Hello,

We sell camera aircraft through model and survey dealers. They are asking for a folding six-rotor drone that travels in a car boot and can be set up in a field without tools. We expect to build about 300 a year, sold with motors and electronics fitted but without propellers, battery or camera.

Opposite rotors are to be 680 mm apart, for the 12 inch propellers that our dealers stock. It runs on a 14.8 V battery of 0.6 kg and carries a 0.5 kg camera, with 170 mm of free height under the camera's mounting. Without propellers, battery and camera it may weigh 1.7 kg.

Each rotor must give 9 N lastingly, and an arm must take a 25 N knock at its motor. At full thrust no motor may move more than 2 mm from its place, and locked arms must not rattle. The compass belongs at least 100 mm above the hub. Expect dry weather, grass and tarmac, and now and then a landing on one side at twice the flying weight.

Folded, with propellers off, it must fit a case of 500 x 450 x 400 mm inside. Folding must leave no loose parts to lose.

It should cost us no more than 1,200 euros to build. We are a small machining and assembly shop, and we pay for a mould only where it makes a thousand pieces a year or more. We keep no carbon fibre in stock. The first craft, which dealers will only handle and fold, are to be built from what we have, and no size may change when the flying ones follow. Tell us plainly what may fly.

Regards

The designer's answer:

**What the arms have to carry**

With 1.5 kg of craft, 1.1 kg of battery and camera and about 0.1 kg of propellers, take-off mass is 2.7 kg, or 26.5 N. Six rotors at 9 N give 54 N, twice the weight. That allows a climb at 2 g, in which battery and camera pull with 1.1 x 9.81 x 2 = 22 N.

Six rotors on a 340 mm radius stand 340 mm apart. A 12 inch propeller is 305 mm, so 35 mm stays free between tips. The arms rise 4 degrees. The motor sits 243 mm from its fold, so the 25 N knock puts 25 x 0.243 = 6.1 N m on the hinge. That load sizes the hinge and the hub.

**Which way to fold**

With its leads, an arm reaches 273 mm beyond its pivot. Folded upward from a pivot 292 mm above the ground, it would stand 565 mm high, and the case allows 400. Folded flat and sideways, it would run across the next hinges, which are only 100 mm apart, so the arms would have to be stacked in layers. I fold them down beside the fixed legs, in space that the landing gear already takes up. Four arms turn 90 degrees. The two side arms stop at about 77, where their motor boxes rest on the skid tees. I accept that, because the width is still only 418 mm.

**A hub of two plates**

A single 2 mm plate would take the knock in bending. At the root of a 42 mm lobe, 6.6 N m over 42 x 2² / 6 = 28 mm³ is about 240 MPa, too much for the laminate in stock. Two 2 mm plates 22 mm apart take it as push and pull: 6.6 N m over 24 mm is 275 N, or 69 N for each of four M2.5 screws. The hinge forks are the spacers, and the power electronics lie between them.

The forks are milled in 7075, with 3.2 mm pocket corners that a 6 mm cutter can follow.

**A lock without rattle**

A plain cross pin in a hole needs clearance, and 0.05 mm at 11.5 mm from the pivot becomes 1 mm at the motor. So I use a wedge. A sprung 4 mm pin slides in slots of the fork and runs up a 6 degree ledge on the socket's tail, which it presses onto the fork's floor. It holds itself if friction at its two faces exceeds tan 3° = 0.05. The slots run on 2 mm past the nominal seat, so the pin can take up scatter and wear. The spring gives about 4 N shut and 7 N open. Two red knobs pull the pin back.

The wedge does little sideways. There, 0.03 mm of play in the pivots and 0.2 mm beside the tail would allow about 0.8 mm each way at the motor, held only by the wedge's friction. The arm's weight puts some 20 N on the pin; friction of 0.1 then holds 20 x 0.1 x 11.5 / 243 = 0.1 N at the motor. So a 6 mm disc spring sits round one pivot pin, sunk 0.15 mm into the tail because the gap beside it is too narrow. It presses the tail on the far cheek with about 100 N. The cheek ends 5.5 mm ahead of the pivot, so the tail stays flat up to 100 x 5.5 = 550 N mm. The weight of an arm held on its side asks about 240 N mm, and the motor's torque 180. The spring also adds some 80 N mm of friction to the fold, so the arm is pushed by hand to its lower stop.

An upward knock presses the tail on the floor, between 4 and 9.5 mm behind the pivot. At the middle of that patch the force is 6,080 / 6.75 = 900 N. Two pivot pins share it, at about 460 N each with the load itself. They are two short pins because the motor leads cross the fold's axis between them. There the leads bend at 12 mm radius and need no slack.

**Laminate from stock, and what may fly**

Plates and tubes are phenolic laminate for the first craft. The arm is a 14 mm tube with a 1 mm wall, whose second moment is 868 mm⁴. A 12 mm tube, as on the legs, would save 15 percent of the tube's mass and be 1.65 times as flexible. With 216 mm free beyond the sleeve and about 8 GPa, full thrust bends the arm by 9 x 216³ / (3 x 8,000 x 868) = 4.4 mm. That is over the limit, so craft in phenolic must not fly.

For flying craft I write down two carbon-epoxy grades beside it, a 45 GPa sheet and a 70 GPa tube, in the same sizes. The tube then bends 0.5 mm.

**Motors and current**

At 9 N a 12 inch disc needs 64 W in theory and about 106 W at 60 percent efficiency. At 6,000 rpm or more that is 0.17 N m or less. The bought 3107 outrunner is rated at 0.18 N m and drives the propeller directly. At 620 rpm per volt it gives 0.0154 N m per ampere, so it draws 12 A steady and 20 A peak. It has two 4 x 9 x 4 mm ball bearings, and the clip on its shaft puts the thrust on the lower one.

Six motors draw 72 A steady and 120 A peak, through a power module rated 110 and 180 A, which only flying craft get. The 30 A speed controllers could sit under the motors in the propellers' wash. I solder them to one board in the hub instead, which keeps their weight central and leaves only phase leads in the arms. Their cooling then depends on fins and on holes in the plates. Dry-weather use lets the hub stay open.

Three 18 AWG leads per arm plug in at the hub, run through fork, socket and tube, and loop over the outer clamp to the motor.

**Motor box, legs and tray**

Each motor stands on a 1.5 mm plate, with an identical plate as the floor of the box. Between them, four nylon clamp halves grip the tube. Dowel and pegs in the tube keep the motor upright.

The cost aim decides how the small pieces are made. There are 24 identical clamp halves per craft, 7,200 a year, and they earn a mould. So do 1,200 foam sleeves. The skid tees come to 600, so they are printed in PA12.

The legs splay 25 degrees and put the skids 346 mm apart. Twice the flying weight on one skid is 53 N. At the bracket's mouth this bends the leg with 53 x 0.113 = 6.0 N m, which is 68 MPa in a 12 x 10 mm tube. The tray hangs 88 mm under the hub on four posts, with the battery on it and the camera below.

**Compass and gyros**

The compass stands on a mast that folds between two arms. A knurled collar locks it upright, and off its thread the collar stays captive on the rod. The flight controller's board stands on four silicone balls of 0.5 N/mm. Under 45 g they ring at about 34 Hz, well below the rotors' 75 to 150 Hz.

**Assembly and service**

Each arm is built on the bench: hinge, motor on its plate, box on the tube, leads threaded and soldered into their plug. Arms, legs and tray are screwed to the lower plate. The distribution board follows and the phase leads plug in, while everything is still open from above. The upper plate arrives with its electronics, and the mast follows. To change an arm, I unplug the four leads that come up through the grommet (three on the first craft) and take out 24 screws to lift the upper plate, then unplug the arm's own leads, cut one tie and take out the arm's lower screws.

**Check against the brief**

- Rotor spacing: met, 680 mm, with 35 mm between the tips of 12 inch propellers.
- Case: met, 418 x 376 x 346 mm with arms and mast folded, in 500 x 450 x 400.
- Setting up without tools: missed for the propellers, which are held by two M3 screws each. A sprung bayonet seat on each motor, with its other half screwed to the propeller for good, must spare undoing them; it adds to the folded width. Arms and mast unfold by hand.
- No loose parts from folding: met for arms and mast, whose latches and collar stay captive. Missed for the propellers, whose twelve screws come loose when they are taken off for the case. Freeing a wedge after a flight may take about 17 N, to be tested. Nothing cushions a dropped arm, so it is let down by hand.
- Camera height: met, 193 mm under the tray's screw heads against 170.
- Compass: met, 129 mm above the upper plate, where 100 is asked.
- Mass: 1.5 kg by estimate against 1.7, to be weighed. Without the power module, the first craft are about 40 g lighter.
- 9 N lasting, and flight with 1.1 kg of battery and camera: to be tested, with motor and controller heat. The motor has only 6 percent of torque to spare, on an assumed efficiency and speed, so the propeller's data must confirm the 0.17 N m before motors are ordered.
- 25 N knock: to be tested. The tube sees 25 x 216 / 124 = 44 MPa. A downward knock puts 6,080 / 11.5 = 530 N on the latch pin, which only the wedge's friction keeps in place; if it slips, the ledge must be flatter.
- Motor within 2 mm: missed in phenolic, at 4.4 mm for the tube alone. To be tested in carbon, where hinge and plates add to the tube's 0.5 mm.
- No rattle: to be tested. Up and down, the wedge takes out the play, as long as friction on its greased faces stays above 0.05. Sideways, the disc spring holds 550 N mm, against 240 + 180 = 420 from the arm's weight and the motor's torque together.
- Landing on one skid: to be tested. I trust the lower plate round the leg bracket least. It takes 53 x 0.128 = 6.8 N m there; its stress in carbon is still to be worked out, and if that is too high, the bracket needs a larger flange.
- Dry weather, grass and tarmac: to be tested. Hub and motors are open to dust and cut grass; if these clog the controllers' fins, the hub needs a mesh round its sides.
- Same sizes for the flying craft: so drawn, only the material changes and the power module is added. But a failed test could still change a size, so a trial craft in carbon must pass the tests above before the first craft go out. No craft in phenolic may fly, and those in carbon, the trial craft apart, only after the tests above. Dealers stock propellers, so the first craft go out without the power module and its battery plug. Its screw holes and terminals are there for the flying ones.
- Cost: not costed. Bought parts, moulds and shop hours must be added up against the 1,200 euros.

Two points stay open in the supply. The main rail has no fuse, because a blown fuse would drop the craft. It needs one sized with the battery to pass the 120 A peak and blow in a dead short, which drops the craft anyway. The arming button and the radio stop only the motor signals, so only pulling the battery plug isolates it. The instructions must have it pulled before anyone handles the propellers.

Not yet in the model that follows:

- Bayonet seats and fuse: they hold up even the first craft, whose sizes then stand.

design.py (build123d, millimetres) builds the pieces and their assembly, and ends with product, the parts list, where each made piece names the folder of its shop programs. Its other words: bodies: what moves as one, the first standing still; joins: how the copies of a body hold; joints: a tree, each at 0 in the pose drawn; after: joints that move first; holds_by: the pair that keeps a setting, or hand, or load; stops: copies that meet at the end of a range; springs: their two ends; cables: drawn only; order: each copy with the way it comes from, and how far; show: about six seconds of the product at work; comes_out: pulls right out; in_place: wound, tied or threaded where it sits; carries: the load of its use; yearly: how many are made in a year; spec: the ratings, loads, sizes and flows of such a product; drives: what moves each axis; tools: tool points with their payload; balances: it walks, flies, swims or balances. Part 1 of 2:

FILE: design.py
"""Folding hexacopter, as the first craft go to dealers: in phenolic, without propellers, battery and power module. The nose is at -Y."""
import math

from build123d import *


# Layout
WHEELBASE = 680  # between opposite propeller seats
ARMS = 6
DIHEDRAL = 4  # the arms rise toward their tips
FOLD = 90
FOLD_ON_LEG = 77.32  # the two side arms come to rest on the legs' nylon tees; with the legs unbolted they fold like the others
PLATE = 2
HUB_GAP = 22
HUB_Z = 297.5  # midway between the plates
LOWER_TOP = HUB_Z - HUB_GAP / 2
LOWER_Z = LOWER_TOP - PLATE
UPPER_Z = HUB_Z + HUB_GAP / 2
UPPER_TOP = UPPER_Z + PLATE

# Screw holes
M25, M25_PITCH, M25_CORE, M25_CLEAR = 2.5, 0.45, 2.05, 2.7
M3, M3_PITCH, M3_CORE, M3_CLEAR = 3, 0.5, 2.5, 3.2
M4, M4_PITCH, M4_CLEAR = 4, 0.7, 4.5
M5, M5_PITCH, M5_CORE = 5, 0.8, 4.2
TAP_DEPTH, TAP_DRILL_DEPTH = 4.8, 5.6  # blind M2.5 holes
DRILL_POINT = 140
LEAD_IN = 0.3

# Hub plates
UPPER_LOBE = [(78.5, 21), (88, 18), (95, 6)]  # half of the lobe over each hinge, along and across its arm
LOWER_APOTHEM, LOWER_TIP = 88.5, 93
CORNER_R = 5
VENT_W, VENT_L, VENT_X, VENT_Y = 2.5, 21, (43.5, 52, 60.5), 37.5
TIE_SLOT_L, TIE_SLOT_AT = 16, (48, 21)
CROSS_L, CROSS_W = 12, 3.5
ACCESSORY_D, ACCESSORY_AT = 3, [(47, 0), (54, 8), (54, -8)]
NOSE_SLOT, NOSE_Y, NOSE_BAR, NOSE_BAR_Y = (20, 5), -63, (18, 3), -67
GROMMET_HOLE, GROMMET_BORE, GROMMET_D, GROMMET_LIP, GROMMET_Y = 18, 14, 23, 2, 54  # behind the carrier board; an 8 way plug, 12 over its corners, passes
NOSE_HOLES = [(0, -68, 6), (-3, -54, 3), (3, -54, 3)]
SIDE_HOLE_R, SIDE_HOLE_SPAN = 77, 9
LIGHTENING_D, LIGHTENING_R, CENTRE_HOLE_D = 16, 50, 24  # they let air up round the speed controllers

# Hinge fork, about its pivot
PIVOT_R, PIVOT_DROP, PIVOT_D = 100, 5, 3
PIVOT_SEAT_D, PIVOT_PRESS = 4, 0.025  # a short pin is pressed into each cheek, and the leads cross the axis between the two
PIVOT_Z = HUB_Z - PIVOT_DROP
FORK_W, FORK_BACK, FORK_GAP, FORK_CROWN_R = 22, -38, 12, 6
FORK_NOSE_R = HUB_GAP / 2 - PIVOT_DROP
FORK_TOP = HUB_GAP / 2 + PIVOT_DROP
FORK_SCREW_X, FORK_SCREW_Y = (-32, -13), 8.5
FORK_MIDDLE_R = PIVOT_R + sum(FORK_SCREW_X) / 2
STOP = 4  # from the pivot down to the floor, and back to the floor's end
FORK_LEAD_IN = 0.5
WEB_FRONT, WEB_T, TUNNEL_END, POCKET_R = -18, 6.6, -12, 3.2
FORK_WINDOW, FORK_WINDOW_AT = (10, 5), (-22.5, -0.5)
LATCH_X, LATCH_Z, LATCH_SLOT, LATCH_TRAVEL = -11.5, 6, 4, 4
LEDGE_TAPER, LATCH_TAKE_UP = 6, 2  # the spring wedges the pin on the tapered ledge; its slots run on so far, to take up play and wear
PIN_PLAY, LATCH_PLAY, SEAT_PLAY = 0.03, 0.04, 0.06
LATCH_D = LATCH_SLOT - LATCH_PLAY
LATCH_L, LATCH_THREAD, RELIEF_D, RELIEF_L, LATCH_EDGE = FORK_W + 0.4, 5, 2.3, 1.1, 0.2
KNOB_D, KNOB_L, KNOB_RECESS_D, KNOB_RECESS, KNOB_EDGE, KNOB_GROOVE = 10, 6, 6.5, 1.5, 0.5, 0.6
SPRING_D, SPRING_WIRE, SPRING_COILS, SPRING_FREE = 4, 0.5, 16, 23.5
SPRING_SCREW_L, SPRING_THREAD, SPRING_MOUTH_D = 6, 7, 5.4  # the spring goes in last, from behind; an M5 set screw, flush with the fork's back, loads it
SPRING_SEAT = FORK_BACK + SPRING_SCREW_L
SPRING_FITTED = LATCH_X - LATCH_D / 2 - SPRING_SEAT
PIVOT_HEAD_D, PIVOT_HEAD_H, PIVOT_SEAT_L = 5.5, 1.5, (FORK_W - FORK_GAP) / 2 - 0.1

# Hinge socket and arm, about the pivot, X along the tube
TUBE_D, TUBE_WALL, TUBE_START, TUBE_L = 14, 1, 8, 260
TUBE_Z, SOCKET_BORE = PIVOT_DROP, TUBE_D + SEAT_PLAY
SLEEVE_D, SHOULDER_X, MOUTH_X = 17, 6.5, 27
WAIST_D, WAIST_L = 16, 4  # behind the clamping ring
TAIL_W, FIN_GAP, BRIDGE_X, TAIL_TOP = FORK_GAP - 0.2, 7, 3.5, 12
PIVOT_SPRING_D, PIVOT_SPRING_T, PIVOT_SPRING_H = 6, 0.3, 0.35  # disc spring, pressed from 0.45 to give 100 N; it holds the tail on the far cheek
TAIL_TIP, TAIL_HEEL, LEDGE_END, TAIL_CREST = -13.2, -9.5, -8, -2
LUG_W, LUG_L, LUG_DROP, LUG_SCREW_DROP, LUG_R = 9, 5.5, 13.2, 10.5, 1.6
SLIT_W, SLIT_SAW_D, SLIT_END = 1, 30, (15, -15.5)  # where the saw's centre stops: the slit runs the length of the seat
PIVOT_L = (FORK_W - FIN_GAP) / 2
CABLE_WAY_D, CABLE_WAY_X, LIP_D, LIP_Z = 10, BRIDGE_X - 0.2, 5.6, 1.6  # countersunk where the folded leads pass its rim
DOWEL_D, DOWEL_L, DOWEL_PRESS, DOWEL_X = 2.5, 4, 0.02, 10.5  # it enters a notch in the tube's end, and sets the motor upright
KEY_PLAY, NOTCH_L = 0.05, 4

# Motor box
BOX_PLATE, BOX_L, BOX_END_W, BOX_W = 1.5, 50, 28, 36
CLAMP_T, CLAMP_W, CLAMP_H, CLAMP_GAP = 6, 27, 9, 0.4
CLAMP_X, CLAMP_SCREW_Y = 21.5, 10.5
CLAMP_POCKET, CLAMP_POCKET_Y, CLAMP_POCKET_DEPTH = (3.2, 2.2), 6.6, 3  # cored out from the plate's side
PEG_D, PEG_H = 2, 0.8  # in each clamp's saddle; it enters a hole in the tube
MOTOR_RELIEF_D, MOTOR_PCD, MOTOR_SLOT_PCD = 10, 25, 19  # the usual 19 and 25 mm motor foot patterns
BOX_VENT_D, BOX_VENT_R = 6, 12
DRAFT, CORE_DRAFT = 1, 0.6

# Outrunner 3107, from its foot
MOTOR_D, MOTOR_H, SHAFT_D, SHAFT_TOP = 37.5, 19, 4, 25
BASE_D, BASE_H, STEM_D = 33, 3.5, 12
RING_Z, RING_H, RING_WALL, RIM_H = 4.8, 9.2, 1.25, 1.2
STATOR_D, STATOR_Z, STATOR_H, TEETH, MAGNETS, AIR_GAP = 31, 6, 7, 18, 24, 0.3
BEARING_D, BEARING_H, BEARING_Z, BEARING_SPLIT_D = 9, 4, (1.7, 9.5), 5.6  # 684
SHAFT_GROOVE_D, SHAFT_GROOVE_Z, CLIP_T = 3.2, 0.7, 0.6
SEAT_D, SPOKES, PROP_SCREW_SPAN = 17, 5, 12  # propeller seat: 4 mm pilot, two M3 at 12 mm
MOTOR_Z = TUBE_Z + CLAMP_H + BOX_PLATE
TILT = math.radians(DIHEDRAL)
MOTOR_X = round((WHEELBASE / 2 - PIVOT_R + (MOTOR_Z + MOTOR_H) * math.sin(TILT)) / math.cos(TILT))

# Landing gear
LEG_D, LEG_WALL, LEG_L, SPLAY, LEG_TOP_X = 12, 1, 286, 25, 45
SKID_L = 376
FOAM_D, FOAM_L, FOAM_BEADS, FOAM_Y, FOAM_GROOVE_W, FOAM_GROOVE = 21, 98, 6, 70, 3.5, 1.3
FOAM_BORE = LEG_D - 0.4
SKID_Z = FOAM_D / 2
LEG_SPAN = (LOWER_Z - SKID_Z) / math.cos(math.radians(SPLAY))
SKID_X = LEG_TOP_X + LEG_SPAN * math.sin(math.radians(SPLAY))
TEE_D, TEE_L, TEE_H, TEE_FLOOR, TEE_BOLT_Z, TEE_PAD_D, TEE_PAD_W = 16.4, 28, 26, 7.2, 16.5, 6, 16.6
TEE_COLLAR_D, TEE_COLLAR_H, GUSSET_T = 18, 5, 3
GLUE_GAP = 0.1
TEE_BORE, BRACKET_BORE = LEG_D + 3 * GLUE_GAP, LEG_D + SEAT_PLAY  # both tubes are bonded in the tee; the bracket clamps
FLANGE_L, FLANGE_W, FLANGE_T, FLANGE_SCREWS = 33, 32, 4, (22, 24)
BRACKET_W, BRACKET_L, BRACKET_BOLT, BRACKET_SLIT, BRACKET_SLIT_L = 16, 34, 27, 1, 21
BRACKET_FLOOR = LEG_SPAN - TEE_FLOOR - LEG_L

# Battery tray
TRAY_W, TRAY_L, TRAY_EAR_W, TRAY_EAR_L = 62, 102, 72, 16
POST_D, POST_L, POST_SPAN = 5, 88, (64, 90)
STRAP_SLOT, STRAP_X = (28, 5), 22  # for 25 mm straps
TRAY_SLOT, TRAY_SLOT_AT, TRAY_HOLE_D, TRAY_HOLE_Y = (18, 3), [(0, -20), (0, 14), (5, 14)], 8, -3
TRAY_TOP = LOWER_Z - POST_L

# Antenna mast
FOOT_L, FOOT_W, FOOT_T = 25, 23, 2
EAR_W, EAR_T, MAST_PIVOT_Z, EAR_PLAY, STEP_L = 9, 3.5, 10.5, 0.3, 14
DISC_D, DISC_T, DISC_H = 8, 0.5, 0.55  # disc spring, pressed down from 0.7 to give 350 N and 0.4 N m of friction
STUD_D, STUD_PITCH, STUD_H, STUD_EDGE = 8, 1, 18, 0.7  # M8 x 1
STUD_NECK_D, STUD_SHOULDER, COLLAR_SEAT = 6.6, 9, 7  # the shoulder clears the corner of the foot's ear
COLLAR_D, COLLAR_TOP_D, COLLAR_H, COLLAR_GRIP, COLLAR_LIFT = 11.5, 9.6, 7.5, 4, 2.5  # screwed down on that corner, it locks the mast upright
MAST_TIE_Z = 35
ROD_D, ROD_L, ROD_SEAT = 4, 106, 8
CAP_D, CAP_T, CAP_STEM_D, CAP_STEM_L = 28, 2, 7, 9
PUCK_D, PUCK_FOOT_D, PUCK_SEAM, PUCK_H, PUCK_WALL, PUCK_SEAM_W = 50, 34, 8, 14, 1.2, 0.5
MAST_HEADING = -45  # it folds down between two arms

# Electrics in the hub
BOARD_T = 1.6
PDB_APOTHEM, PDB_VENT_D, PDB_SCREW_R = 47, 14, 26
PDB_SCREW_ANGLES = (30, 150, 210, 330)
PDB_SPACER, SPACER_D, SPACER_HOLE, SPACER_PRESS = 3, 5.6, 4.2, 0.06
PDB_Z = LOWER_TOP + PDB_SPACER
PDB_TOP = PDB_Z + BOARD_T
PDB_SOCKET_R, PDB_SOCKET_ANGLE = 41.5, 150  # the motor signals' socket faces the hub's open side
TONGUE_R, TONGUE_W, TONGUE_END_W, TONGUE_END_L = 58.5, 5, 7, 1.5  # each arm's leads are tied to a tongue of the board
TIE_R, TIE_W, TIE_T, TIE_HEAD = 55, 2.5, 1, (4.7, 5, 3.6)
ESC_SIZE, ESC_R, ESC_LEAD_Z = (32, 13, 5.5), 13, 2.8
ESC_FINS, ESC_FIN, ESC_FIN_PITCH = 5, (24, 1, 6), 3  # with its fins, 2,300 mm2 meet the air; the board's copper spreads the rest
ESC_PINS = [(9, 3.5, 2), (9, -3.5, 2), (15, 0, 0.8)]  # along, across, diameter: plus, minus, signal
PIN_OUT, PIN_GAP = 1, 0.2
MR30_NOSE, MR30_BODY, MR30_KEY = (7, 10.4, 3.8), (7, 12, 5.4), 1.2  # MR30 three-pole plug
PHASE_D, PHASE_PITCH, BRAID_D = 2, 2.1, 5  # three 18 AWG leads in a braided sleeve
TERMINAL_AT, TERMINAL_D, TERMINAL_H, TERMINAL_SHANK = (8.5, 40.5), 8, 6, 5.4
POWER_SIZE, POWER_Y, POWER_SCREW_SPAN, POWER_THREAD, BUS_BAR = (36, 20, 17), 62, 24, 7.5, (8, 1.5)
QS8, QS8_PIN_D, QS8_PITCH = (33, 10, 15), 8, 17  # QS8-S battery plug
AERIAL_AT, AERIAL_HOLE, AERIAL_D, AERIAL_KNUCKLE, AERIAL_RAKE = (23, 72), 6, 8, 9, 45  # raked back, clear of carbon and battery
RECEIVER_AERIAL_L, RADIO_AERIAL_L, AERIAL_BARB, AERIAL_HEAD = 45, 65, 0.5, 2.5

# Electrics on the hub
DAMPER_D, DAMPER_H, DAMPER_WALL, DAMPER_SEAT_D = 9, 6, 0.6, 5
DAMPER_HOLE, DAMPER_BORE, DAMPER_LIP_D, DAMPER_LIP = 4, 2.4, 5.6, 1.5
CARRIER_W, CARRIER_L, CARRIER_Y, DAMPER_SPAN = 52, 60, 2, (42, 50)
CARRIER_Z = UPPER_TOP + DAMPER_H
CARRIER_TOP = CARRIER_Z + BOARD_T
CUBE_W, CUBE_H, CUBE_Y, CUBE_SCREW_SPAN = 32, 23, 7, 24
CUBE_FOOT_D, CUBE_FOOT_H = 6, 0.5  # four feet round its screws stand on bare laminate, and keep the metal case off the carrier's tracks
HEADER_PITCH, HEADER_PINS, HEADER_W, HEADER_H, HEADER_PIN, HEADER_OUT = 1.27, 15, 3.4, 1.5, 0.4, 3.9  # under the controller
GH_PITCH, GH_DEPTH, GH_H, GH_FLOOR, GH_PLUG_H = 1.25, 4.25, 4.05, 0.85, 5.7
PLUG_GRIP = 0.04
PORTS_4 = {"lamp": (-21, -12.5, 90), "receiver": (-8, -14.5, 0), "radio": (8, -22.5, 0), "button": (-8, 27.5, 0)}
PORTS_6 = {"power": (-21, 13.4, 90)}
PORTS_8 = {"motors": (-21, -0.2, 90), "antenna": (-6, -22.5, 0)}
PORTS = {**PORTS_4, **PORTS_6, **PORTS_8}
SPARE_PORT_X, SPARE_PORT_Y = (-11.5, 0, 11.5), -24.5
LAMP_SIZE, LAMP_AT = (12, 14, 9), (36, -3)
RECEIVER_SIZE, RECEIVER_AT = (18, 28, 6), (-43, -3)
RADIO_SIZE, RADIO_AT = (14, 18, 7), (-48, 25)
BUTTON_AT, BUZZER_AT = (-34, 45), (-19, 45)

BASE = (Align.CENTER, Align.CENTER, Align.MIN)
HANG = (Align.CENTER, Align.CENTER, Align.MAX)
ARM_ANGLES = [360 / ARMS * k for k in range(ARMS)]
PHASES = (-1, 0, 1)
ALONG_X = (Align.MIN, Align.CENTER, Align.CENTER)


def turned(x, y, angle):
    """The point (x, y) turned about the origin."""
    c, s = math.cos(math.radians(angle)), math.sin(math.radians(angle))
    return x * c - y * s, x * s + y * c


def corners(width, length, y=0):
    return [(i * width / 2, y + j * length / 2) for i in (-1, 1) for j in (-1, 1)]


def nearest(sketch, *points):
    return [sketch.vertices().sort_by_distance(p)[0] for p in points]


FORK_SCREWS = [(x, s * FORK_SCREW_Y) for x in FORK_SCREW_X for s in (-1, 1)]
HUB_SCREWS = [turned(PIVOT_R + x, y, a) for a in ARM_ANGLES for x, y in FORK_SCREWS]
FOOT_SCREWS = [(PIVOT_R + x - FORK_MIDDLE_R, y) for x, y in FORK_SCREWS]
LEG_SCREWS = [turned(LEG_TOP_X + x, y, a) for a in (0, 180) for x, y in corners(*FLANGE_SCREWS)]
POSTS = corners(*POST_SPAN)
PDB_SCREWS = [turned(PDB_SCREW_R, 0, a) for a in PDB_SCREW_ANGLES]
POWER_SCREWS = [(s * POWER_SCREW_SPAN / 2, POWER_Y) for s in (-1, 1)]
TERMINALS = [(s * TERMINAL_AT[0], TERMINAL_AT[1]) for s in (1, -1)]  # plus, minus
KEY_HOLES = [(x, y) for x, y in LEG_SCREWS if abs(x) < PDB_APOTHEM]  # the key reaches the legs' inner screws through the board
AERIALS = [(s * AERIAL_AT[0], AERIAL_AT[1]) for s in (1, -1)]
DAMPERS = corners(*DAMPER_SPAN, CARRIER_Y)
CUBE_SCREWS = corners(CUBE_SCREW_SPAN, CUBE_SCREW_SPAN, CUBE_Y)
BOX_SCREWS = corners(2 * CLAMP_X, 2 * CLAMP_SCREW_Y)
MOTOR_SCREWS = [turned(MOTOR_PCD / 2, 0, 45 + 90 * k) for k in range(4)]
LATCH_ENDS = (LATCH_X - LATCH_TRAVEL, LATCH_X + LATCH_TAKE_UP)
PEG_HOLES = [MOTOR_X + s * CLAMP_X - TUBE_START for s in (-1, 1)]


def drilled_hole(d, depth, chamfer_d=None, thread=None):
    """A blind hole down from z = 0 that ends in the drill's point; thread is (diameter, depth)."""
    mouth = thread[0] if thread else d
    points = [(0, 0), (chamfer_d / 2, 0), (mouth / 2, (mouth - chamfer_d) / 2)] if chamfer_d else [(0, 0), (mouth / 2, 0)]
    if thread:
        points += [(mouth / 2, -thread[1]), (d / 2, -thread[1])]
    points += [(d / 2, -depth), (0, -depth - d / 2 / math.tan(math.radians(DRILL_POINT / 2)))]
    with BuildPart() as hole:
        with BuildSketch(Plane.XZ):
            Polygon(*points, align=None)
        revolve()
    return hole.part


def tapped_hole():
    return drilled_hole(M25_CORE, TAP_DRILL_DEPTH, thread=(M25, TAP_DEPTH))


# ---------------------------------------------------------------- hub
def make_upper_plate():
    lobe = [(u, -v) for u, v in UPPER_LOBE] + UPPER_LOBE[::-1]
    outline = [turned(u, v, a) for a in ARM_ANGLES for u, v in lobe]
    nose_edge = min(y for x, y in outline)
    outline = [(x, y) for x, y in outline if y > 0 or abs(x) > 40 or y < nose_edge + 0.01]  # the nose is straight
    with BuildPart() as plate:
        with BuildSketch() as sketch:
            Polygon(*outline, align=None)
            fillet(sketch.vertices(), CORNER_R)
            with Locations(HUB_SCREWS):
                Circle(M25_CLEAR / 2, mode=Mode.SUBTRACT)
            with PolarLocations(FORK_MIDDLE_R, ARMS):
                SlotOverall(CROSS_L, CROSS_W, mode=Mode.SUBTRACT)
                SlotOverall(CROSS_L, CROSS_W, rotation=90, mode=Mode.SUBTRACT)
            for sx, sy in corners(2, 2):
                with Locations([(sx * x, sy * VENT_Y) for x in VENT_X]):
                    SlotOverall(VENT_L, VENT_W, rotation=-sx * sy * 60, mode=Mode.SUBTRACT)
                with Locations((sx * TIE_SLOT_AT[0], sy * TIE_SLOT_AT[1])):
                    SlotOverall(TIE_SLOT_L, VENT_W, mode=Mode.SUBTRACT)
            with Locations([(s * x, y) for s in (-1, 1) for x, y in ACCESSORY_AT]):
                Circle(ACCESSORY_D / 2, mode=Mode.SUBTRACT)
            with Locations((0, NOSE_Y)):
                SlotOverall(*NOSE_SLOT, rotation=90, mode=Mode.SUBTRACT)
            with Locations((0, NOSE_BAR_Y)):
                SlotOverall(*NOSE_BAR, mode=Mode.SUBTRACT)
            with Locations((0, GROMMET_Y)):
                Circle(GROMMET_HOLE / 2, mode=Mode.SUBTRACT)
            with Locations(DAMPERS):
                Circle(DAMPER_HOLE / 2, mode=Mode.SUBTRACT)
        extrude(amount=PLATE)
    return plate.part


def make_lower_plate():
    with BuildPart() as plate:
        with BuildSketch() as sketch:
            RegularPolygon(LOWER_APOTHEM, ARMS, major_radius=False)
            RegularPolygon(LOWER_TIP, ARMS, major_radius=False, rotation=30, mode=Mode.INTERSECT)  # room for the folded arms
            fillet(sketch.vertices(), CORNER_R)
            with Locations(HUB_SCREWS + LEG_SCREWS + POSTS + PDB_SCREWS + POWER_SCREWS):
                Circle(M25_CLEAR / 2, mode=Mode.SUBTRACT)
            for x, y, d in NOSE_HOLES:
                with Locations((x, y)):
                    Circle(d / 2, mode=Mode.SUBTRACT)
            with Locations([turned(LIGHTENING_R, 0, a) for a in PDB_SCREW_ANGLES]):
                Circle(LIGHTENING_D / 2, mode=Mode.SUBTRACT)
            with Locations([turned(SIDE_HOLE_R, s * SIDE_HOLE_SPAN / 2, a) for a in PDB_SCREW_ANGLES for s in (-1, 1)]):
                Circle(ACCESSORY_D / 2, mode=Mode.SUBTRACT)
            with Locations(AERIALS):
                Circle(AERIAL_HOLE / 2, mode=Mode.SUBTRACT)
            Circle(CENTRE_HOLE_D / 2, mode=Mode.SUBTRACT)
        extrude(amount=PLATE)
    return plate.part


def make_tray():
    with BuildPart() as tray:
        with BuildSketch() as sketch:
            Rectangle(TRAY_W, TRAY_L)
            with GridLocations(0, TRAY_L - TRAY_EAR_L, 1, 2):
                Rectangle(TRAY_EAR_W, TRAY_EAR_L)
            fillet(sketch.vertices(), 2.4)
            with Locations(POSTS):
                Circle(M25_CLEAR / 2, mode=Mode.SUBTRACT)
            with GridLocations(2 * STRAP_X, 0, 2, 1):
                SlotOverall(*STRAP_SLOT, rotation=90, mode=Mode.SUBTRACT)
            with Locations(TRAY_SLOT_AT):
                SlotOverall(*TRAY_SLOT, rotation=90, mode=Mode.SUBTRACT)
            with Locations((0, TRAY_HOLE_Y)):
                Circle(TRAY_HOLE_D / 2, mode=Mode.SUBTRACT)
        extrude(amount=PLATE)
    return tray.part


def make_tray_post():
    hole = tapped_hole()
    with BuildPart() as post:
        Cylinder(POST_D / 2, POST_L, align=BASE)
        chamfer(post.edges().filter_by(GeomType.CIRCLE), 0.2)
        with Locations(Pos(0, 0, POST_L), Rot(180, 0, 0)):
            add(hole, mode=Mode.SUBTRACT)
    return post.part


# ---------------------------------------------------------------- folding hinge
def make_hinge_fork():
    hole, spring_bore = tapped_hole(), drilled_hole(M5_CORE, WEB_FRONT - FORK_BACK + 0.5, SPRING_MOUTH_D, (M5, SPRING_THREAD))
    nose = turned(FORK_NOSE_R, 0, DIHEDRAL)
    crown = (nose[0] - (FORK_TOP - nose[1]) * math.tan(TILT), FORK_TOP)
    with BuildPart() as fork:
        with BuildSketch(Plane.XZ) as side:
            with BuildLine():
                Polyline(nose, crown, (FORK_BACK, FORK_TOP), (FORK_BACK, -FORK_NOSE_R), (0, -FORK_NOSE_R))
                RadiusArc((0, -FORK_NOSE_R), nose, -FORK_NOSE_R)
            make_face()
            fillet(nearest(side, crown), FORK_CROWN_R)
            Circle(PIVOT_SEAT_D / 2, mode=Mode.SUBTRACT)
            with Locations((sum(LATCH_ENDS) / 2, LATCH_Z)):
                SlotCenterToCenter(LATCH_TRAVEL + LATCH_TAKE_UP, LATCH_SLOT, mode=Mode.SUBTRACT)
            with Locations(FORK_WINDOW_AT):
                SlotOverall(*FORK_WINDOW, mode=Mode.SUBTRACT)
        extrude(amount=FORK_W / 2, both=True)
        cheeks = fork.faces().filter_by(Axis.Y)
        chamfer([e for f in cheeks for w in f.inner_wires() if w.center().X > WEB_FRONT for e in w.edges()], LEAD_IN)  # pivot holes and latch slots
        with BuildSketch(Plane.XY.offset(LATCH_Z + WEB_T / 2)):  # channel over the web
            Rectangle(-3 * FORK_BACK, FORK_GAP)
        extrude(amount=HUB_GAP, mode=Mode.SUBTRACT)
        with BuildSketch(Plane.XY.offset(-STOP)):  # room for the socket's tail, down to its stop
            RectangleRounded(-2 * WEB_FRONT, FORK_GAP, POCKET_R)
        extrude(amount=HUB_GAP, mode=Mode.SUBTRACT)
        with BuildSketch(Plane.XY.offset(LATCH_Z - WEB_T / 2)):  # cable tunnel
            with Locations((FORK_BACK, 0)):
                RectangleRounded(2 * (TUNNEL_END - FORK_BACK), FORK_GAP, POCKET_R)
        extrude(amount=-HUB_GAP, mode=Mode.SUBTRACT)
        with Locations((-STOP, 0, 0)):  # the floor's end stops the folded arm
            Box(HUB_GAP, FORK_GAP, 2 * HUB_GAP, align=(Align.MIN, Align.CENTER, Align.CENTER), mode=Mode.SUBTRACT)
        with BuildSketch(Plane.YZ):  # lead-in for the socket's tail
            with Locations((0, FORK_TOP)):
                Trapezoid(FORK_GAP + 2 * FORK_LEAD_IN, FORK_LEAD_IN, 45, rotation=180, align=(Align.CENTER, Align.MIN))
        extrude(amount=-FORK_BACK, both=True, mode=Mode.SUBTRACT)
        with Locations(Pos(FORK_BACK, 0, LATCH_Z) * Rot(0, -90, 0)):
            add(spring_bore, mode=Mode.SUBTRACT)
        with Locations([Pos(x, y, FORK_TOP) for x, y in FORK_SCREWS] + [Pos(x, y, -FORK_NOSE_R) * Rot(180, 0, 0) for x, y in FORK_SCREWS]):
            add(hole, mode=Mode.SUBTRACT)
    return fork.part


def tail_profile():
    """The socket's tail from the side: its sole lies on the fork's floor, its ramp pushes the latch aside, its ledge locks."""
    heel = turned(TAIL_HEEL, -STOP, -DIHEDRAL)
    toe = (SHOULDER_X, heel[1] - (SHOULDER_X - heel[0]) * math.tan(TILT))
    seat = turned(LATCH_X, LATCH_Z - LATCH_D / 2 / math.cos(math.radians(LEDGE_TAPER)), -DIHEDRAL)
    root, tip = [(x, seat[1] + (x - seat[0]) * math.tan(math.radians(LEDGE_TAPER - DIHEDRAL))) for x in (LEDGE_END, TAIL_TIP)]
    with BuildSketch(Plane.XZ.offset((TAIL_W - FORK_GAP) / 2)) as side:  # the tail lies on the cheek at +Y
        Polygon(heel, toe, (SHOULDER_X, TAIL_TOP), (TAIL_CREST, TAIL_TOP), root, tip, align=None)
        fillet(nearest(side, root, (TAIL_CREST, TAIL_TOP)), 2.2)
        fillet(nearest(side, heel, tip), 0.4)
    return side.sketch


def lug_profile():
    """The sleeve's mouth with its clamping lug, seen along the tube."""
    with BuildSketch(Plane.YZ.offset(MOUTH_X - LUG_L)) as end:
        with Locations((0, TUBE_Z)):
            Circle(SLEEVE_D / 2)
            Rectangle(LUG_W, LUG_DROP, align=(Align.CENTER, Align.MAX))
        fillet([v for v in end.vertices() if abs(abs(v.X) - LUG_W / 2) < 0.01], LUG_R)
    return end.sketch


def make_hinge_socket():
    tail, lug = tail_profile(), lug_profile()
    on_axis = lambda x: Plane((x, 0, TUBE_Z), x_dir=(0, 1, 0), z_dir=(1, 0, 0))
    with BuildPart() as socket:
        extrude(tail, amount=TAIL_W / 2, both=True)
        with BuildSketch(on_axis(SHOULDER_X)):
            Circle(SLEEVE_D / 2)
        extrude(amount=MOUTH_X - LUG_L - WAIST_L - SHOULDER_X)
        with BuildSketch(on_axis(MOUTH_X - LUG_L)):
            Circle(WAIST_D / 2)
        extrude(amount=-WAIST_L)
        extrude(lug, amount=LUG_L, dir=(1, 0, 0))
        with BuildSketch(on_axis(TUBE_START)):
            Circle(SOCKET_BORE / 2)
        extrude(amount=MOUTH_X, mode=Mode.SUBTRACT)
        chamfer([e for e in socket.edges().filter_by(GeomType.CIRCLE).group_by(Axis.X)[-1] if abs(e.radius - SOCKET_BORE / 2) < 0.01], LEAD_IN)
        with BuildSketch(on_axis(CABLE_WAY_X)):  # cable way
            Circle(CABLE_WAY_D / 2)
        extrude(amount=TUBE_START, mode=Mode.SUBTRACT)
        with Locations(Plane((BRIDGE_X, 0, LIP_Z), z_dir=(1, 0, 0))):
            Cone(LIP_D / 2, 0, LIP_D / 2, align=BASE, mode=Mode.SUBTRACT)
        with Locations((DOWEL_X, 0, TUBE_Z)):
            Cylinder((DOWEL_D - DOWEL_PRESS) / 2, SLEEVE_D, align=BASE, mode=Mode.SUBTRACT)
        with Locations((BRIDGE_X, 0, TUBE_Z)):
            Box(MOUTH_X, FIN_GAP, MOUTH_X, align=(Align.MAX, Align.CENTER, Align.CENTER), mode=Mode.SUBTRACT)
        with BuildSketch(Plane.XZ):  # clamping slit
            with Locations((SLIT_END[0] + MOUTH_X / 2, SLIT_END[1])):
                SlotCenterToCenter(MOUTH_X, SLIT_SAW_D)
        extrude(amount=SLIT_W / 2, both=True, mode=Mode.SUBTRACT)
        with BuildSketch(Plane.XZ):
            Circle(PIVOT_D / 2)
        extrude(amount=TAIL_W, both=True, mode=Mode.SUBTRACT)
        with BuildSketch(Plane.XZ.offset(FORK_GAP / 2 - PIVOT_SPRING_H)):  # seat of the pivot spring
            Circle(PIVOT_SPRING_D / 2 + 0.2)
        extrude(amount=PIVOT_SPRING_H, mode=Mode.SUBTRACT)
        chamfer([e for e in socket.edges().filter_by(GeomType.CIRCLE) if abs(e.radius - PIVOT_D / 2) < 0.01 and abs(e.arc_center.Y) > TAIL_W / 2 - 0.01], LEAD_IN)
        for d, way in ((M25_CLEAR, 1), (M25, -1)):  # clear on the head's side, tapped on the other
            with BuildSketch(Plane.XZ):
                with Locations((MOUTH_X - LUG_L / 2, TUBE_Z - LUG_SCREW_DROP)):
                    Circle(d / 2)
            extrude(amount=way * LUG_W, mode=Mode.SUBTRACT)
    return socket.part


def make_pivot_pin():
    with BuildPart() as pin:
        Cylinder(PIVOT_HEAD_D / 2, PIVOT_HEAD_H, align=HANG)
        chamfer(pin.edges().group_by(Axis.Z)[0], LEAD_IN)
        for d, length in ((PIVOT_SEAT_D + PIVOT_PRESS, PIVOT_SEAT_L), (PIVOT_D - PIN_PLAY, PIVOT_L)):
            Cylinder(d / 2, length, align=BASE)
            chamfer(pin.edges().group_by(Axis.Z)[-1], LEAD_IN)
    return pin.part


def make_latch_pin():
    with BuildPart() as pin:
        Cylinder(M3 / 2, LATCH_L + 2 * LATCH_THREAD)
        chamfer(pin.edges().filter_by(GeomType.CIRCLE), 0.4)
        with BuildSketch(Plane.XZ):  # thread reliefs
            with Locations([(M3 / 2, s * (LATCH_L + RELIEF_L) / 2) for s in (-1, 1)]):
                Rectangle(M3 - RELIEF_D, RELIEF_L)
        revolve(mode=Mode.SUBTRACT)
        Cylinder(LATCH_D / 2, LATCH_L)
        chamfer(pin.edges().filter_by(GeomType.CIRCLE).group_by(SortBy.RADIUS)[-1], LATCH_EDGE)
    return pin.part


def make_latch_knob():
    """Its rim is knurled; the two knobs of a pin are tightened against each other."""
    with BuildPart() as knob:
        Cylinder(KNOB_D / 2, KNOB_L, align=BASE)
        chamfer(knob.edges().filter_by(GeomType.CIRCLE), KNOB_EDGE)
        with BuildSketch(Plane.XZ):  # finger groove
            with Locations((KNOB_D / 2 + 1 - KNOB_GROOVE, KNOB_L / 2)):
                Circle(1)
        revolve(mode=Mode.SUBTRACT)
        with Locations((0, 0, KNOB_L)):
            CounterBoreHole(M3 / 2, KNOB_RECESS_D / 2, KNOB_RECESS)
    return knob.part


def tube(d, wall, length):
    with BuildPart() as part:
        with BuildSketch():
            Circle(d / 2)
            Circle(d / 2 - wall, mode=Mode.SUBTRACT)
        extrude(amount=length)
    return part.part


def make_latch_spring():
    return tube(SPRING_D, SPRING_WIRE, SPRING_FITTED)


# ---------------------------------------------------------------- arm and motor box
def make_arm_tube():
    """The notch is on top, at -X, and in line with the holes for the clamps' pegs."""
    blank = tube(TUBE_D, TUBE_WALL, TUBE_L)
    with BuildPart() as arm:
        add(blank)
        with BuildSketch(Plane.YZ):
            SlotOverall(2 * NOTCH_L, DOWEL_D + KEY_PLAY, rotation=90)
        extrude(amount=-TUBE_D, mode=Mode.SUBTRACT)
        with BuildSketch(Plane.YZ):
            with Locations([(0, z) for z in PEG_HOLES]):
                Circle((PEG_D + KEY_PLAY) / 2)
        extrude(amount=TUBE_D, both=True, mode=Mode.SUBTRACT)
    return arm.part


def clamp_cores():
    """The screw holes and the two pockets."""
    depth = CLAMP_H - CLAMP_GAP / 2
    with BuildPart() as cores:
        with Locations([(0, s * CLAMP_SCREW_Y, CLAMP_H) for s in (-1, 1)]):
            Cone(M25_CLEAR / 2, M25_CLEAR / 2 + depth * math.tan(math.radians(CORE_DRAFT)), depth, align=HANG)
        with BuildSketch(Plane.XY.offset(CLAMP_H)):
            with GridLocations(0, 2 * CLAMP_POCKET_Y, 1, 2):
                RectangleRounded(*CLAMP_POCKET, 0.6)
        extrude(amount=-CLAMP_POCKET_DEPTH, taper=DRAFT)
    return cores.part


def make_clamp_half():
    """The tube's axis is X; the face at z = CLAMP_H lies on a motor plate."""
    cores = clamp_cores()
    with BuildPart() as clamp:
        with BuildSketch(Plane.XY.offset(CLAMP_H)):
            RectangleRounded(CLAMP_T, CLAMP_W, 1)
        extrude(amount=CLAMP_GAP / 2 - CLAMP_H, taper=DRAFT)
        Cylinder(TUBE_D / 2, 2 * CLAMP_T, rotation=(0, 90, 0), mode=Mode.SUBTRACT)
        with BuildSketch(Plane.XY.offset(TUBE_D / 2)):
            Circle(PEG_D / 2)
        extrude(amount=-PEG_H, taper=DRAFT)
        chamfer(clamp.faces().filter_by(Axis.Z).sort_by_distance((0, 0, 0))[0].edges(), LEAD_IN)
        add(cores, mode=Mode.SUBTRACT)
    return clamp.part


def make_motor_plate():
    with BuildPart() as plate:
        with BuildSketch() as sketch:
            Rectangle(BOX_L, BOX_END_W)
            with BuildLine():
                waist = CLAMP_X - CLAMP_T / 2
                for s in (-1, 1):
                    ThreePointArc((-waist, s * BOX_END_W / 2), (0, s * BOX_W / 2), (waist, s * BOX_END_W / 2))
                    Line((s * waist, -BOX_END_W / 2), (s * waist, BOX_END_W / 2))
            make_face()
            fillet(sketch.vertices(), 2)
            Circle(MOTOR_RELIEF_D / 2, mode=Mode.SUBTRACT)
            with PolarLocations((MOTOR_PCD + MOTOR_SLOT_PCD) / 4, 4, start_angle=45):
                SlotCenterToCenter((MOTOR_PCD - MOTOR_SLOT_PCD) / 2, M3_CLEAR, mode=Mode.SUBTRACT)
            with PolarLocations(BOX_VENT_R, 4):
                Circle(BOX_VENT_D / 2, mode=Mode.SUBTRACT)
            with Locations(BOX_SCREWS):
                Circle(M25_CLEAR / 2, mode=Mode.SUBTRACT)
        extrude(amount=BOX_PLATE)
    return plate.part


# ---------------------------------------------------------------- outrunner, bought as one unit
def ring(outer, inner, z, height):
    with BuildPart() as part:
        with BuildSketch(Plane.XY.offset(z)):
            Circle(outer / 2)
            Circle(inner / 2, mode=Mode.SUBTRACT)
        extrude(amount=height)
    return part.part


def make_motor_base():
    stem_top = BEARING_Z[1] + BEARING_H
    with BuildPart() as base:
        with BuildSketch(Plane.XZ):
            Polygon((0, 0), (BASE_D / 2 - 1.5, 0), (BASE_D / 2, 1.5), (BASE_D / 2, BASE_H), (STEM_D / 2 + 1, BASE_H), (STEM_D / 2 + 1, STATOR_Z),
                    (STEM_D / 2, STATOR_Z), (STEM_D / 2, stem_top), (0, stem_top), align=None)
        revolve()
        Cylinder(BEARING_D / 2 - 0.7, stem_top, align=BASE, mode=Mode.SUBTRACT)
        Cylinder(BEARING_D / 2, BEARING_Z[0] + BEARING_H, align=BASE, mode=Mode.SUBTRACT)
        with Locations((0, 0, BEARING_Z[1])):
            Cylinder(BEARING_D / 2, BEARING_H, align=BASE, mode=Mode.SUBTRACT)
        with BuildSketch():
            with Locations(MOTOR_SCREWS):
                Circle(M3 / 2)
            with PolarLocations(BOX_VENT_R - 1, 4):
                SlotOverall(9, 5, rotation=90)
        extrude(amount=BASE_H, mode=Mode.SUBTRACT)
    return base.part


def make_motor_stator():
    with BuildPart() as stator:
        with BuildSketch(Plane.XY.offset(STATOR_Z)):
            Circle(STEM_D / 2 + 2)
            with PolarLocations(STATOR_D / 4, TEETH):
                Rectangle(STATOR_D / 2 - 1, 1.4)
            with PolarLocations(STATOR_D / 2 - 0.55, TEETH):  # pole shoes
                Rectangle(0.8, 4.2)
            Circle(STEM_D / 2, mode=Mode.SUBTRACT)
        extrude(amount=STATOR_H)
    return stator.part


def make_motor_winding():
    inner, outer, middle = STEM_D / 2 + 3.4, STATOR_D / 2 - 1.1, STATOR_Z + STATOR_H / 2
    with BuildPart() as coil:
        with BuildSketch(Plane.YZ.offset(inner)):
            with Locations((0, middle)):
                SlotOverall(STATOR_H + 3, 3.1, rotation=90)
                Rectangle(1.4, STATOR_H, mode=Mode.SUBTRACT)
        extrude(amount=outer - inner)
    with BuildPart() as winding:
        with BuildSketch(Plane.XY.offset(STATOR_Z - 1.2)):  # the ring of links between the coils
            Circle(inner + 1)
            Circle(inner - 1, mode=Mode.SUBTRACT)
        extrude(amount=0.8)
        with PolarLocations(0, TEETH):
            add(coil.part)
    return winding.part


def make_motor_magnet_ring():
    bore, face = MOTOR_D / 2 - RING_WALL, STATOR_D / 2 + AIR_GAP
    with BuildPart() as rotor:
        with BuildSketch(Plane.XY.offset(RING_Z)):
            Circle(MOTOR_D / 2)
            Circle(bore, mode=Mode.SUBTRACT)
        extrude(amount=RING_H)
        with BuildSketch(Plane.XY.offset(STATOR_Z - 0.5)):
            with PolarLocations(face, MAGNETS):
                Rectangle(bore - face + 0.2, 3.3, align=(Align.MIN, Align.CENTER))
        extrude(amount=STATOR_H + 1)
    return rotor.part


def make_motor_bell():
    rim_z, rim_r, seat_r = RING_Z + RING_H, MOTOR_D / 2 - 2, SEAT_D / 2
    bearing_top = BEARING_Z[1] + BEARING_H
    with BuildPart() as bell:
        with BuildSketch(Plane.XZ):
            Polygon((SHAFT_D / 2, bearing_top), (BEARING_SPLIT_D / 2, bearing_top), (BEARING_SPLIT_D / 2, rim_z + 1), (seat_r, rim_z + 1), (seat_r + 1, rim_z + 1.8),
                    (rim_r - 1, rim_z + 0.6), (rim_r, rim_z), (MOTOR_D / 2, rim_z), (MOTOR_D / 2, rim_z + RIM_H), (rim_r, rim_z + RIM_H + 0.4),
                    (seat_r, MOTOR_H - 1.2), (seat_r - 0.4, MOTOR_H), (SHAFT_D / 2, MOTOR_H), align=None)
        revolve()
        with BuildSketch(Plane.XY.offset(rim_z)):  # windows between the twin spokes
            Circle(rim_r)
            Circle(seat_r + 0.2, mode=Mode.SUBTRACT)
            with PolarLocations(rim_r - 3, SPOKES, start_angle=18):
                with GridLocations(0, 2.8, 1, 2):
                    Rectangle(rim_r, 1.3, mode=Mode.SUBTRACT)
        extrude(amount=MOTOR_H, mode=Mode.SUBTRACT)
        with Locations([(s * PROP_SCREW_SPAN / 2, 0, MOTOR_H) for s in (-1, 1)]):
            Hole(M3 / 2)
    return bell.part


def make_motor_shaft():
    with BuildPart() as shaft:
        with Locations((0, 0, 0.1)):
            Cylinder(SHAFT_D / 2, SHAFT_TOP - 0.1, align=BASE)
        chamfer(shaft.edges().filter_by(GeomType.CIRCLE), LEAD_IN)
        with BuildSketch(Plane.XZ):
            with Locations((SHAFT_GROOVE_D / 2, SHAFT_GROOVE_Z)):
                Rectangle(1, CLIP_T, align=Align.MIN)
        revolve(mode=Mode.SUBTRACT)
    return shaft.part


def make_bearing_outer():
    return ring(BEARING_D, BEARING_SPLIT_D + 0.2, 0, BEARING_H)


def make_bearing_inner():
    return ring(BEARING_SPLIT_D, SHAFT_D, 0, BEARING_H)


def make_motor_washer():
    return ring(BEARING_SPLIT_D, SHAFT_D, SHAFT_GROOVE_Z + CLIP_T, BEARING_Z[0] - SHAFT_GROOVE_Z - CLIP_T)


def e_clip(groove_d, outside):
    with BuildPart() as clip:
        with BuildSketch():
            Circle(outside / 2)
            Circle(groove_d / 2, mode=Mode.SUBTRACT)
            Polygon((0, -0.42 * groove_d), (0.4 * groove_d, -0.42 * groove_d), (outside, -groove_d), (outside, groove_d), (0.4 * groove_d, 0.42 * groove_d), (0, 0.42 * groove_d), align=None, mode=Mode.SUBTRACT)
        extrude(amount=CLIP_T)
    return clip.part


# ---------------------------------------------------------------- landing gear
def make_leg_bracket():
    """Its origin is where the leg's axis meets the lower plate."""
    along = lambda across, down: turned(across, -down, SPLAY)
    mouth = Plane((along(0, BRACKET_L)[0], 0, along(0, BRACKET_L)[1]), x_dir=(0, 1, 0), z_dir=(along(0, 1)[0], 0, along(0, 1)[1]))
    tips = [along(s * BRACKET_W / 2, BRACKET_L) for s in (-1, 1)]
    roots = [(x + (z + FLANGE_T) * math.tan(math.radians(SPLAY)), -FLANGE_T) for x, z in tips]
    with BuildPart() as bracket:
        with BuildSketch(Plane.XZ) as side:
            Polygon(tips[0], tips[1], roots[1], (FLANGE_L / 2, -FLANGE_T), (FLANGE_L / 2, 0), (-FLANGE_L / 2, 0), (-FLANGE_L / 2, -FLANGE_T), roots[0], align=None)
            fillet(nearest(side, *roots), POCKET_R)
            fillet(nearest(side, *tips), 1)
        extrude(amount=BRACKET_W / 2, both=True)
        Box(FLANGE_L, FLANGE_W, FLANGE_T, align=HANG)
        with Locations(corners(*FLANGE_SCREWS)):
            Cylinder(M25 / 2, FLANGE_T, align=HANG, mode=Mode.SUBTRACT)
        with BuildSketch(mouth):
            Circle(BRACKET_BORE / 2)
        extrude(amount=BRACKET_FLOOR - BRACKET_L, mode=Mode.SUBTRACT)
        chamfer([e for e in bracket.edges().filter_by(GeomType.CIRCLE) if (e.arc_center - mouth.origin).length < 0.01], LEAD_IN)
        with BuildSketch(mouth):  # clamping slit
            Rectangle(BRACKET_SLIT, 2 * BRACKET_W)
        extrude(amount=-BRACKET_SLIT_L, mode=Mode.SUBTRACT)
        with BuildSketch(Plane.XZ):
            with Locations(along(0, BRACKET_BOLT)):
                Circle(M25_CLEAR / 2)
        extrude(amount=BRACKET_W, both=True, mode=Mode.SUBTRACT)
    return bracket.part


LEG_HOLES = [(TEE_BOLT_Z - TEE_FLOOR, (1, 0, 0)), (LEG_SPAN - BRACKET_BOLT - TEE_FLOOR, (0, 1, 0))]


def make_leg_tube():
    blank = tube(LEG_D, LEG_WALL, LEG_L)
    with BuildPart() as leg:
        add(blank)
        for z, way in LEG_HOLES:
            with Locations(Plane((0, 0, z), z_dir=way)):
                Cylinder(M25_CLEAR / 2, 2 * LEG_D, mode=Mode.SUBTRACT)
    return leg.part


def make_skid_tube():
    return tube(LEG_D, LEG_WALL, SKID_L)


def make_tee():
    """The skid runs along Y, the leg along Z."""
    r, collar_z = TEE_D / 2, TEE_H - TEE_COLLAR_H
    with BuildPart() as tee:
        Cylinder(r, TEE_L, rotation=(90, 0, 0))
        Cylinder(r - 0.1, TEE_H, align=BASE, rotation=(0, 0, 90))
        with Locations((0, 0, collar_z)):
            Cylinder(TEE_COLLAR_D / 2, TEE_COLLAR_H, align=BASE)
        with BuildSketch(Plane.YZ):  # gussets, fore and aft
            Polygon((1 - TEE_L / 2, r - 1), (TEE_L / 2 - 1, r - 1), (r + 0.3, collar_z), (-r - 0.3, collar_z), align=None)
        extrude(amount=GUSSET_T / 2, both=True)
        with BuildSketch(Plane.YZ):  # seats for the bolt's head and nut
            with Locations((0, TEE_BOLT_Z)):
                Circle(TEE_PAD_D / 2)
        extrude(amount=TEE_PAD_W / 2, both=True)
        Cylinder(TEE_BORE / 2, TEE_L, rotation=(90, 0, 0), mode=Mode.SUBTRACT)
        with Locations((0, 0, TEE_FLOOR)):
            Cylinder(TEE_BORE / 2, TEE_H, align=BASE, mode=Mode.SUBTRACT)
        chamfer([e for e in tee.edges().filter_by(GeomType.CIRCLE) if abs(e.radius - TEE_BORE / 2) < 0.01 and e.arc_center.length > TEE_FLOOR + 1], LEAD_IN)
        with Locations((0, 0, TEE_BOLT_Z)):
            Cylinder(M25_CLEAR / 2, 2 * TEE_D, rotation=(0, 90, 0), mode=Mode.SUBTRACT)
    return tee.part


def foam_body():
    pitch, r = FOAM_L / FOAM_BEADS, FOAM_D / 2
    groove_r = (FOAM_GROOVE_W ** 2 / 4 + FOAM_GROOVE ** 2) / (2 * FOAM_GROOVE)
    with BuildPart() as body:
        with BuildSketch(Plane.XZ) as half:
            Rectangle(r, FOAM_L, align=Align.MIN)
            with Locations([(r - FOAM_GROOVE + groove_r, pitch * k) for k in range(1, FOAM_BEADS)]):
                Circle(groove_r, mode=Mode.SUBTRACT)
            fillet([v for v in half.vertices() if v.X > r - 0.01], 2.5)
        revolve()
    return body.part


def make_foam_sleeve():
    body = foam_body()
    with BuildPart() as sleeve:
        add(body)
        Cylinder(FOAM_BORE / 2, FOAM_L, align=BASE, mode=Mode.SUBTRACT)
    return sleeve.part


# ---------------------------------------------------------------- antenna mast
def make_mast_foot():
    """X is the way that the mast folds; the base lies square to its arm."""
    with BuildPart() as foot:
        with BuildSketch():
            RectangleRounded(FOOT_L, FOOT_W, 3, rotation=-MAST_HEADING)
            with Locations([turned(x, y, -MAST_HEADING) for x, y in FOOT_SCREWS]):
                Circle(M25_CLEAR / 2, mode=Mode.SUBTRACT)
        extrude(amount=FOOT_T)
        Box(STEP_L, 2 * EAR_T, MAST_PIVOT_Z - EAR_W / 2, align=BASE)  # the step on which the stud's ear stops
        with BuildSketch(Plane.XZ) as ear:  # the collar bears on its square corner
            Rectangle(EAR_W, MAST_PIVOT_Z + COLLAR_SEAT, align=(Align.CENTER, Align.MIN))
            fillet(nearest(ear, (-EAR_W / 2, MAST_PIVOT_Z + COLLAR_SEAT)), EAR_W / 2)
            with Locations((0, MAST_PIVOT_Z)):
                Circle(M3_CLEAR / 2, mode=Mode.SUBTRACT)
        extrude(amount=-EAR_T)
    return foot.part


def make_mast_stud():
    """About its pivot. The ear's square corners stop it upright and folded; the collar runs on its threaded stem."""
    ear_top = COLLAR_SEAT - EAR_PLAY
    with BuildPart() as stud:
        with Locations((0, 0, STUD_SHOULDER)):
            Cylinder(STUD_D / 2, STUD_H - STUD_SHOULDER, align=BASE)
        chamfer(stud.edges().group_by(Axis.Z)[-1], STUD_EDGE)
        with BuildSketch(Plane.XY.offset(ear_top)):  # thread relief, halved like the ear
            Circle(STUD_NECK_D / 2)
            Rectangle(STUD_D, STUD_D, align=(Align.CENTER, Align.MIN), mode=Mode.SUBTRACT)
        extrude(amount=STUD_SHOULDER - ear_top)
        with BuildSketch(Plane.XZ) as ear:
            with Locations((0, -EAR_W / 2)):
                Rectangle(EAR_W, EAR_W / 2 + ear_top, align=(Align.CENTER, Align.MIN))
            fillet(nearest(ear, (EAR_W / 2, -EAR_W / 2)), EAR_W / 2)
            Circle(M3_CLEAR / 2, mode=Mode.SUBTRACT)
        extrude(amount=EAR_T)
        with Locations((0, 0, STUD_H)):
            CounterSinkHole((ROD_D + GLUE_GAP) / 2, (ROD_D + GLUE_GAP) / 2 + LEAD_IN, ROD_SEAT, 90)
    return stud.part


def make_mast_collar():
    """Knurled below its cone."""
    with BuildPart() as collar:
        with BuildSketch(Plane.XZ):
            Polygon((STUD_D / 2, 0), (COLLAR_D / 2, 0), (COLLAR_D / 2, COLLAR_GRIP), (COLLAR_TOP_D / 2, COLLAR_H), (STUD_D / 2, COLLAR_H), align=None)
        revolve()
    return collar.part


def make_mast_rod():
    with BuildPart() as rod:
        Cylinder(ROD_D / 2, ROD_L, align=BASE)
    return rod.part


def make_mast_cap():
    with BuildPart() as cap:
        Cylinder(CAP_STEM_D / 2, CAP_STEM_L, align=BASE)
        with Locations((0, 0, CAP_STEM_L)):
            Cylinder(CAP_D / 2, CAP_T, align=BASE)
        Cylinder((ROD_D + GLUE_GAP) / 2, ROD_SEAT, align=BASE, mode=Mode.SUBTRACT)
        chamfer(cap.edges().group_by(Axis.Z)[0], LEAD_IN)
    return cap.part


def make_antenna_base():
    r, w = PUCK_D / 2, PUCK_WALL
    with BuildPart() as base:
        with BuildSketch(Plane.XZ):
            with BuildLine():
                Polyline((r - w, PUCK_SEAM), (r, PUCK_SEAM))
                RadiusArc((r, PUCK_SEAM), (PUCK_FOOT_D / 2, 0), 14)
                Polyline((PUCK_FOOT_D / 2, 0), (0, 0), (0, w), (PUCK_FOOT_D / 2 - 0.3, w))
                RadiusArc((PUCK_FOOT_D / 2 - 0.3, w), (r - w, PUCK_SEAM), -13)
            make_face()
        revolve()
    return base.part

def make_antenna_lid():
    r, w = PUCK_D / 2, PUCK_WALL
    with BuildPart() as lid:
        with BuildSketch(Plane.XZ) as half:
            with BuildLine():
                Polyline((r - w, PUCK_SEAM + 1.5), (r - w, PUCK_SEAM), (r, PUCK_SEAM), (r, PUCK_SEAM + 2.5))
                TangentArc((0, PUCK_H), (r, PUCK_SEAM + 2.5), tangent=(1, 0))
                Line((0, PUCK_H), (0, PUCK_H - w))
                TangentArc((0, PUCK_H - w), (r - w, PUCK_SEAM + 1.5), tangent=(1, 0))
            make_face()
            fillet(nearest(half, (r, PUCK_SEAM + 2.5)), 1.5)
            with Locations((r, PUCK_SEAM)):  # the seam to the base
                Rectangle(2 * PUCK_SEAM_W, 2 * PUCK_SEAM_W, mode=Mode.SUBTRACT)
        revolve()
    return lid.part


def make_antenna_board():
    with BuildPart() as board:  # receiver can, board with the compass, ceramic patch
        with Locations((0, 0, PUCK_WALL)):
            Box(16, 16, 3, align=BASE)
        with Locations((0, 0, PUCK_WALL + 3)):
            Cylinder(19, 1, align=BASE)
        with Locations((0, 0, PUCK_WALL + 4)):
            Box(25, 25, 4, align=BASE)
    return board.part


# ---------------------------------------------------------------- boards and modules
def make_distribution_board():
    with BuildPart() as board:
        with BuildSketch() as sketch:
            RegularPolygon(PDB_APOTHEM, ARMS, major_radius=False)
            with PolarLocations(TONGUE_R, ARMS):
                Rectangle(TONGUE_R - PDB_APOTHEM, TONGUE_W, align=(Align.MAX, Align.CENTER))
                Rectangle(TONGUE_END_L, TONGUE_END_W, align=(Align.MAX, Align.CENTER))
            fillet(sketch.vertices().filter_by(lambda v: math.hypot(v.X, v.Y) < TIE_R), 1)
            fillet(nearest(sketch, *[turned(TONGUE_R - TONGUE_END_L, s * TONGUE_W / 2, a) for a in ARM_ANGLES for s in (-1, 1)]), 0.6)
            Circle(PDB_VENT_D / 2, mode=Mode.SUBTRACT)
            with Locations(PDB_SCREWS):
                Circle(SPACER_HOLE / 2, mode=Mode.SUBTRACT)
            with Locations(KEY_HOLES):
                Circle(M25_CLEAR / 2, mode=Mode.SUBTRACT)
            with Locations(TERMINALS):
                Circle((TERMINAL_SHANK + PIN_GAP) / 2, mode=Mode.SUBTRACT)
            for x, y, d in ESC_PINS:
                with Locations([turned(ESC_R + x, y, a) for a in ARM_ANGLES]):
                    Circle((d + PIN_GAP) / 2, mode=Mode.SUBTRACT)
        extrude(amount=BOARD_T)
    return board.part


def make_carrier_board():
    with BuildPart() as board:
        with BuildSketch():
            with Locations((0, CARRIER_Y)):
                RectangleRounded(CARRIER_W, CARRIER_L, 4)
            with Locations(DAMPERS):
                Circle(DAMPER_HOLE / 2, mode=Mode.SUBTRACT)
            with Locations(CUBE_SCREWS):
                Circle(M25_CLEAR / 2, mode=Mode.SUBTRACT)
        extrude(amount=BOARD_T)
    return board.part


def make_flight_controller():
    front = Plane.XZ.offset(CUBE_W / 2)
    with BuildPart() as cube:
        with BuildSketch():
            RectangleRounded(CUBE_W, CUBE_W, 2.5)
        extrude(amount=CUBE_H)
        chamfer(cube.edges().group_by(Axis.Z)[-1], 0.8)
        with BuildSketch(front):  # sunk front panel
            with Locations((0, CUBE_H / 2 - 2)):
                RectangleRounded(CUBE_W - 8, CUBE_H - 8, 1.5)
        extrude(amount=-0.6, mode=Mode.SUBTRACT)
        with BuildSketch(front):  # memory card slot
            with Locations((0, CUBE_H - 2.6)):
                SlotOverall(19, 1.8)
        extrude(amount=-6, mode=Mode.SUBTRACT)
        with BuildSketch(Plane.XY.offset(CUBE_H)):  # seam of the status window
            Circle(4)
            Circle(3.2, mode=Mode.SUBTRACT)
        extrude(amount=-0.4, mode=Mode.SUBTRACT)
        with BuildSketch():  # relief between the feet
            Rectangle(CUBE_W, CUBE_W)
            with Locations(corners(CUBE_SCREW_SPAN, CUBE_SCREW_SPAN)):
                Circle(CUBE_FOOT_D / 2, mode=Mode.SUBTRACT)
        extrude(amount=CUBE_FOOT_H, mode=Mode.SUBTRACT)
        Box(22, 9, HEADER_H + 0.2, align=BASE, mode=Mode.SUBTRACT)  # its socket for the carrier's header
        with GridLocations(HEADER_PITCH, HEADER_PITCH, HEADER_PINS, 2):
            Box(HEADER_PIN + 0.1, HEADER_PIN + 0.1, HEADER_H + HEADER_OUT + 0.5, align=BASE, mode=Mode.SUBTRACT)
        with Locations(corners(CUBE_SCREW_SPAN, CUBE_SCREW_SPAN)):
            Cylinder(M25 / 2, 6, align=BASE, mode=Mode.SUBTRACT)
    return cube.part


def make_controller_header():
    with BuildPart() as header:
        Box(HEADER_PITCH * HEADER_PINS, HEADER_W, HEADER_H, align=BASE)
        with GridLocations(HEADER_PITCH, HEADER_PITCH, HEADER_PINS, 2):
            Box(HEADER_PIN, HEADER_PIN, HEADER_H + HEADER_OUT, align=BASE)
    return header.part


def cased_module(size, edge):
    with BuildPart() as case:
        Box(*size, align=BASE)
        fillet(case.edges().filter_by(Axis.Z), edge)
        chamfer(case.edges().group_by(Axis.Z)[-1], edge / 2)
    return case.part


def mr30_outline(x, grip=0):
    """The nose of the three-pole plug, keyed by two cut corners."""
    with BuildSketch(Plane.YZ.offset(x)) as outline:
        with Locations((0, ESC_LEAD_Z)):
            Rectangle(MR30_NOSE[1] + grip, MR30_NOSE[2] + grip)
        chamfer(outline.vertices().group_by(Axis.X)[0], MR30_KEY)
    return outline.sketch


def make_speed_controller():
    room = mr30_outline(ESC_SIZE[0])
    with BuildPart() as esc:
        Box(*ESC_SIZE, align=(Align.MIN, Align.CENTER, Align.MIN))
        with Locations((0, 0, ESC_SIZE[2])):
            with GridLocations(0, ESC_FIN_PITCH, 1, ESC_FINS):
                Box(*ESC_FIN, align=(Align.MIN, Align.CENTER, Align.MIN))
        for x, y, d in ESC_PINS:
            with Locations((x, y)):
                Cylinder(d / 2, BOARD_T + PIN_OUT, align=HANG)
        extrude(room, amount=-MR30_NOSE[0] - 0.2, mode=Mode.SUBTRACT)
    return esc.part


def make_phase_plug():
    nose = mr30_outline(0, PLUG_GRIP)
    with BuildPart() as plug:
        extrude(nose, amount=-MR30_NOSE[0])
        chamfer(plug.edges().group_by(Axis.X)[0], LEAD_IN)
        with Locations((0, 0, ESC_LEAD_Z)):
            Box(*MR30_BODY, align=ALONG_X)
    return plug.part
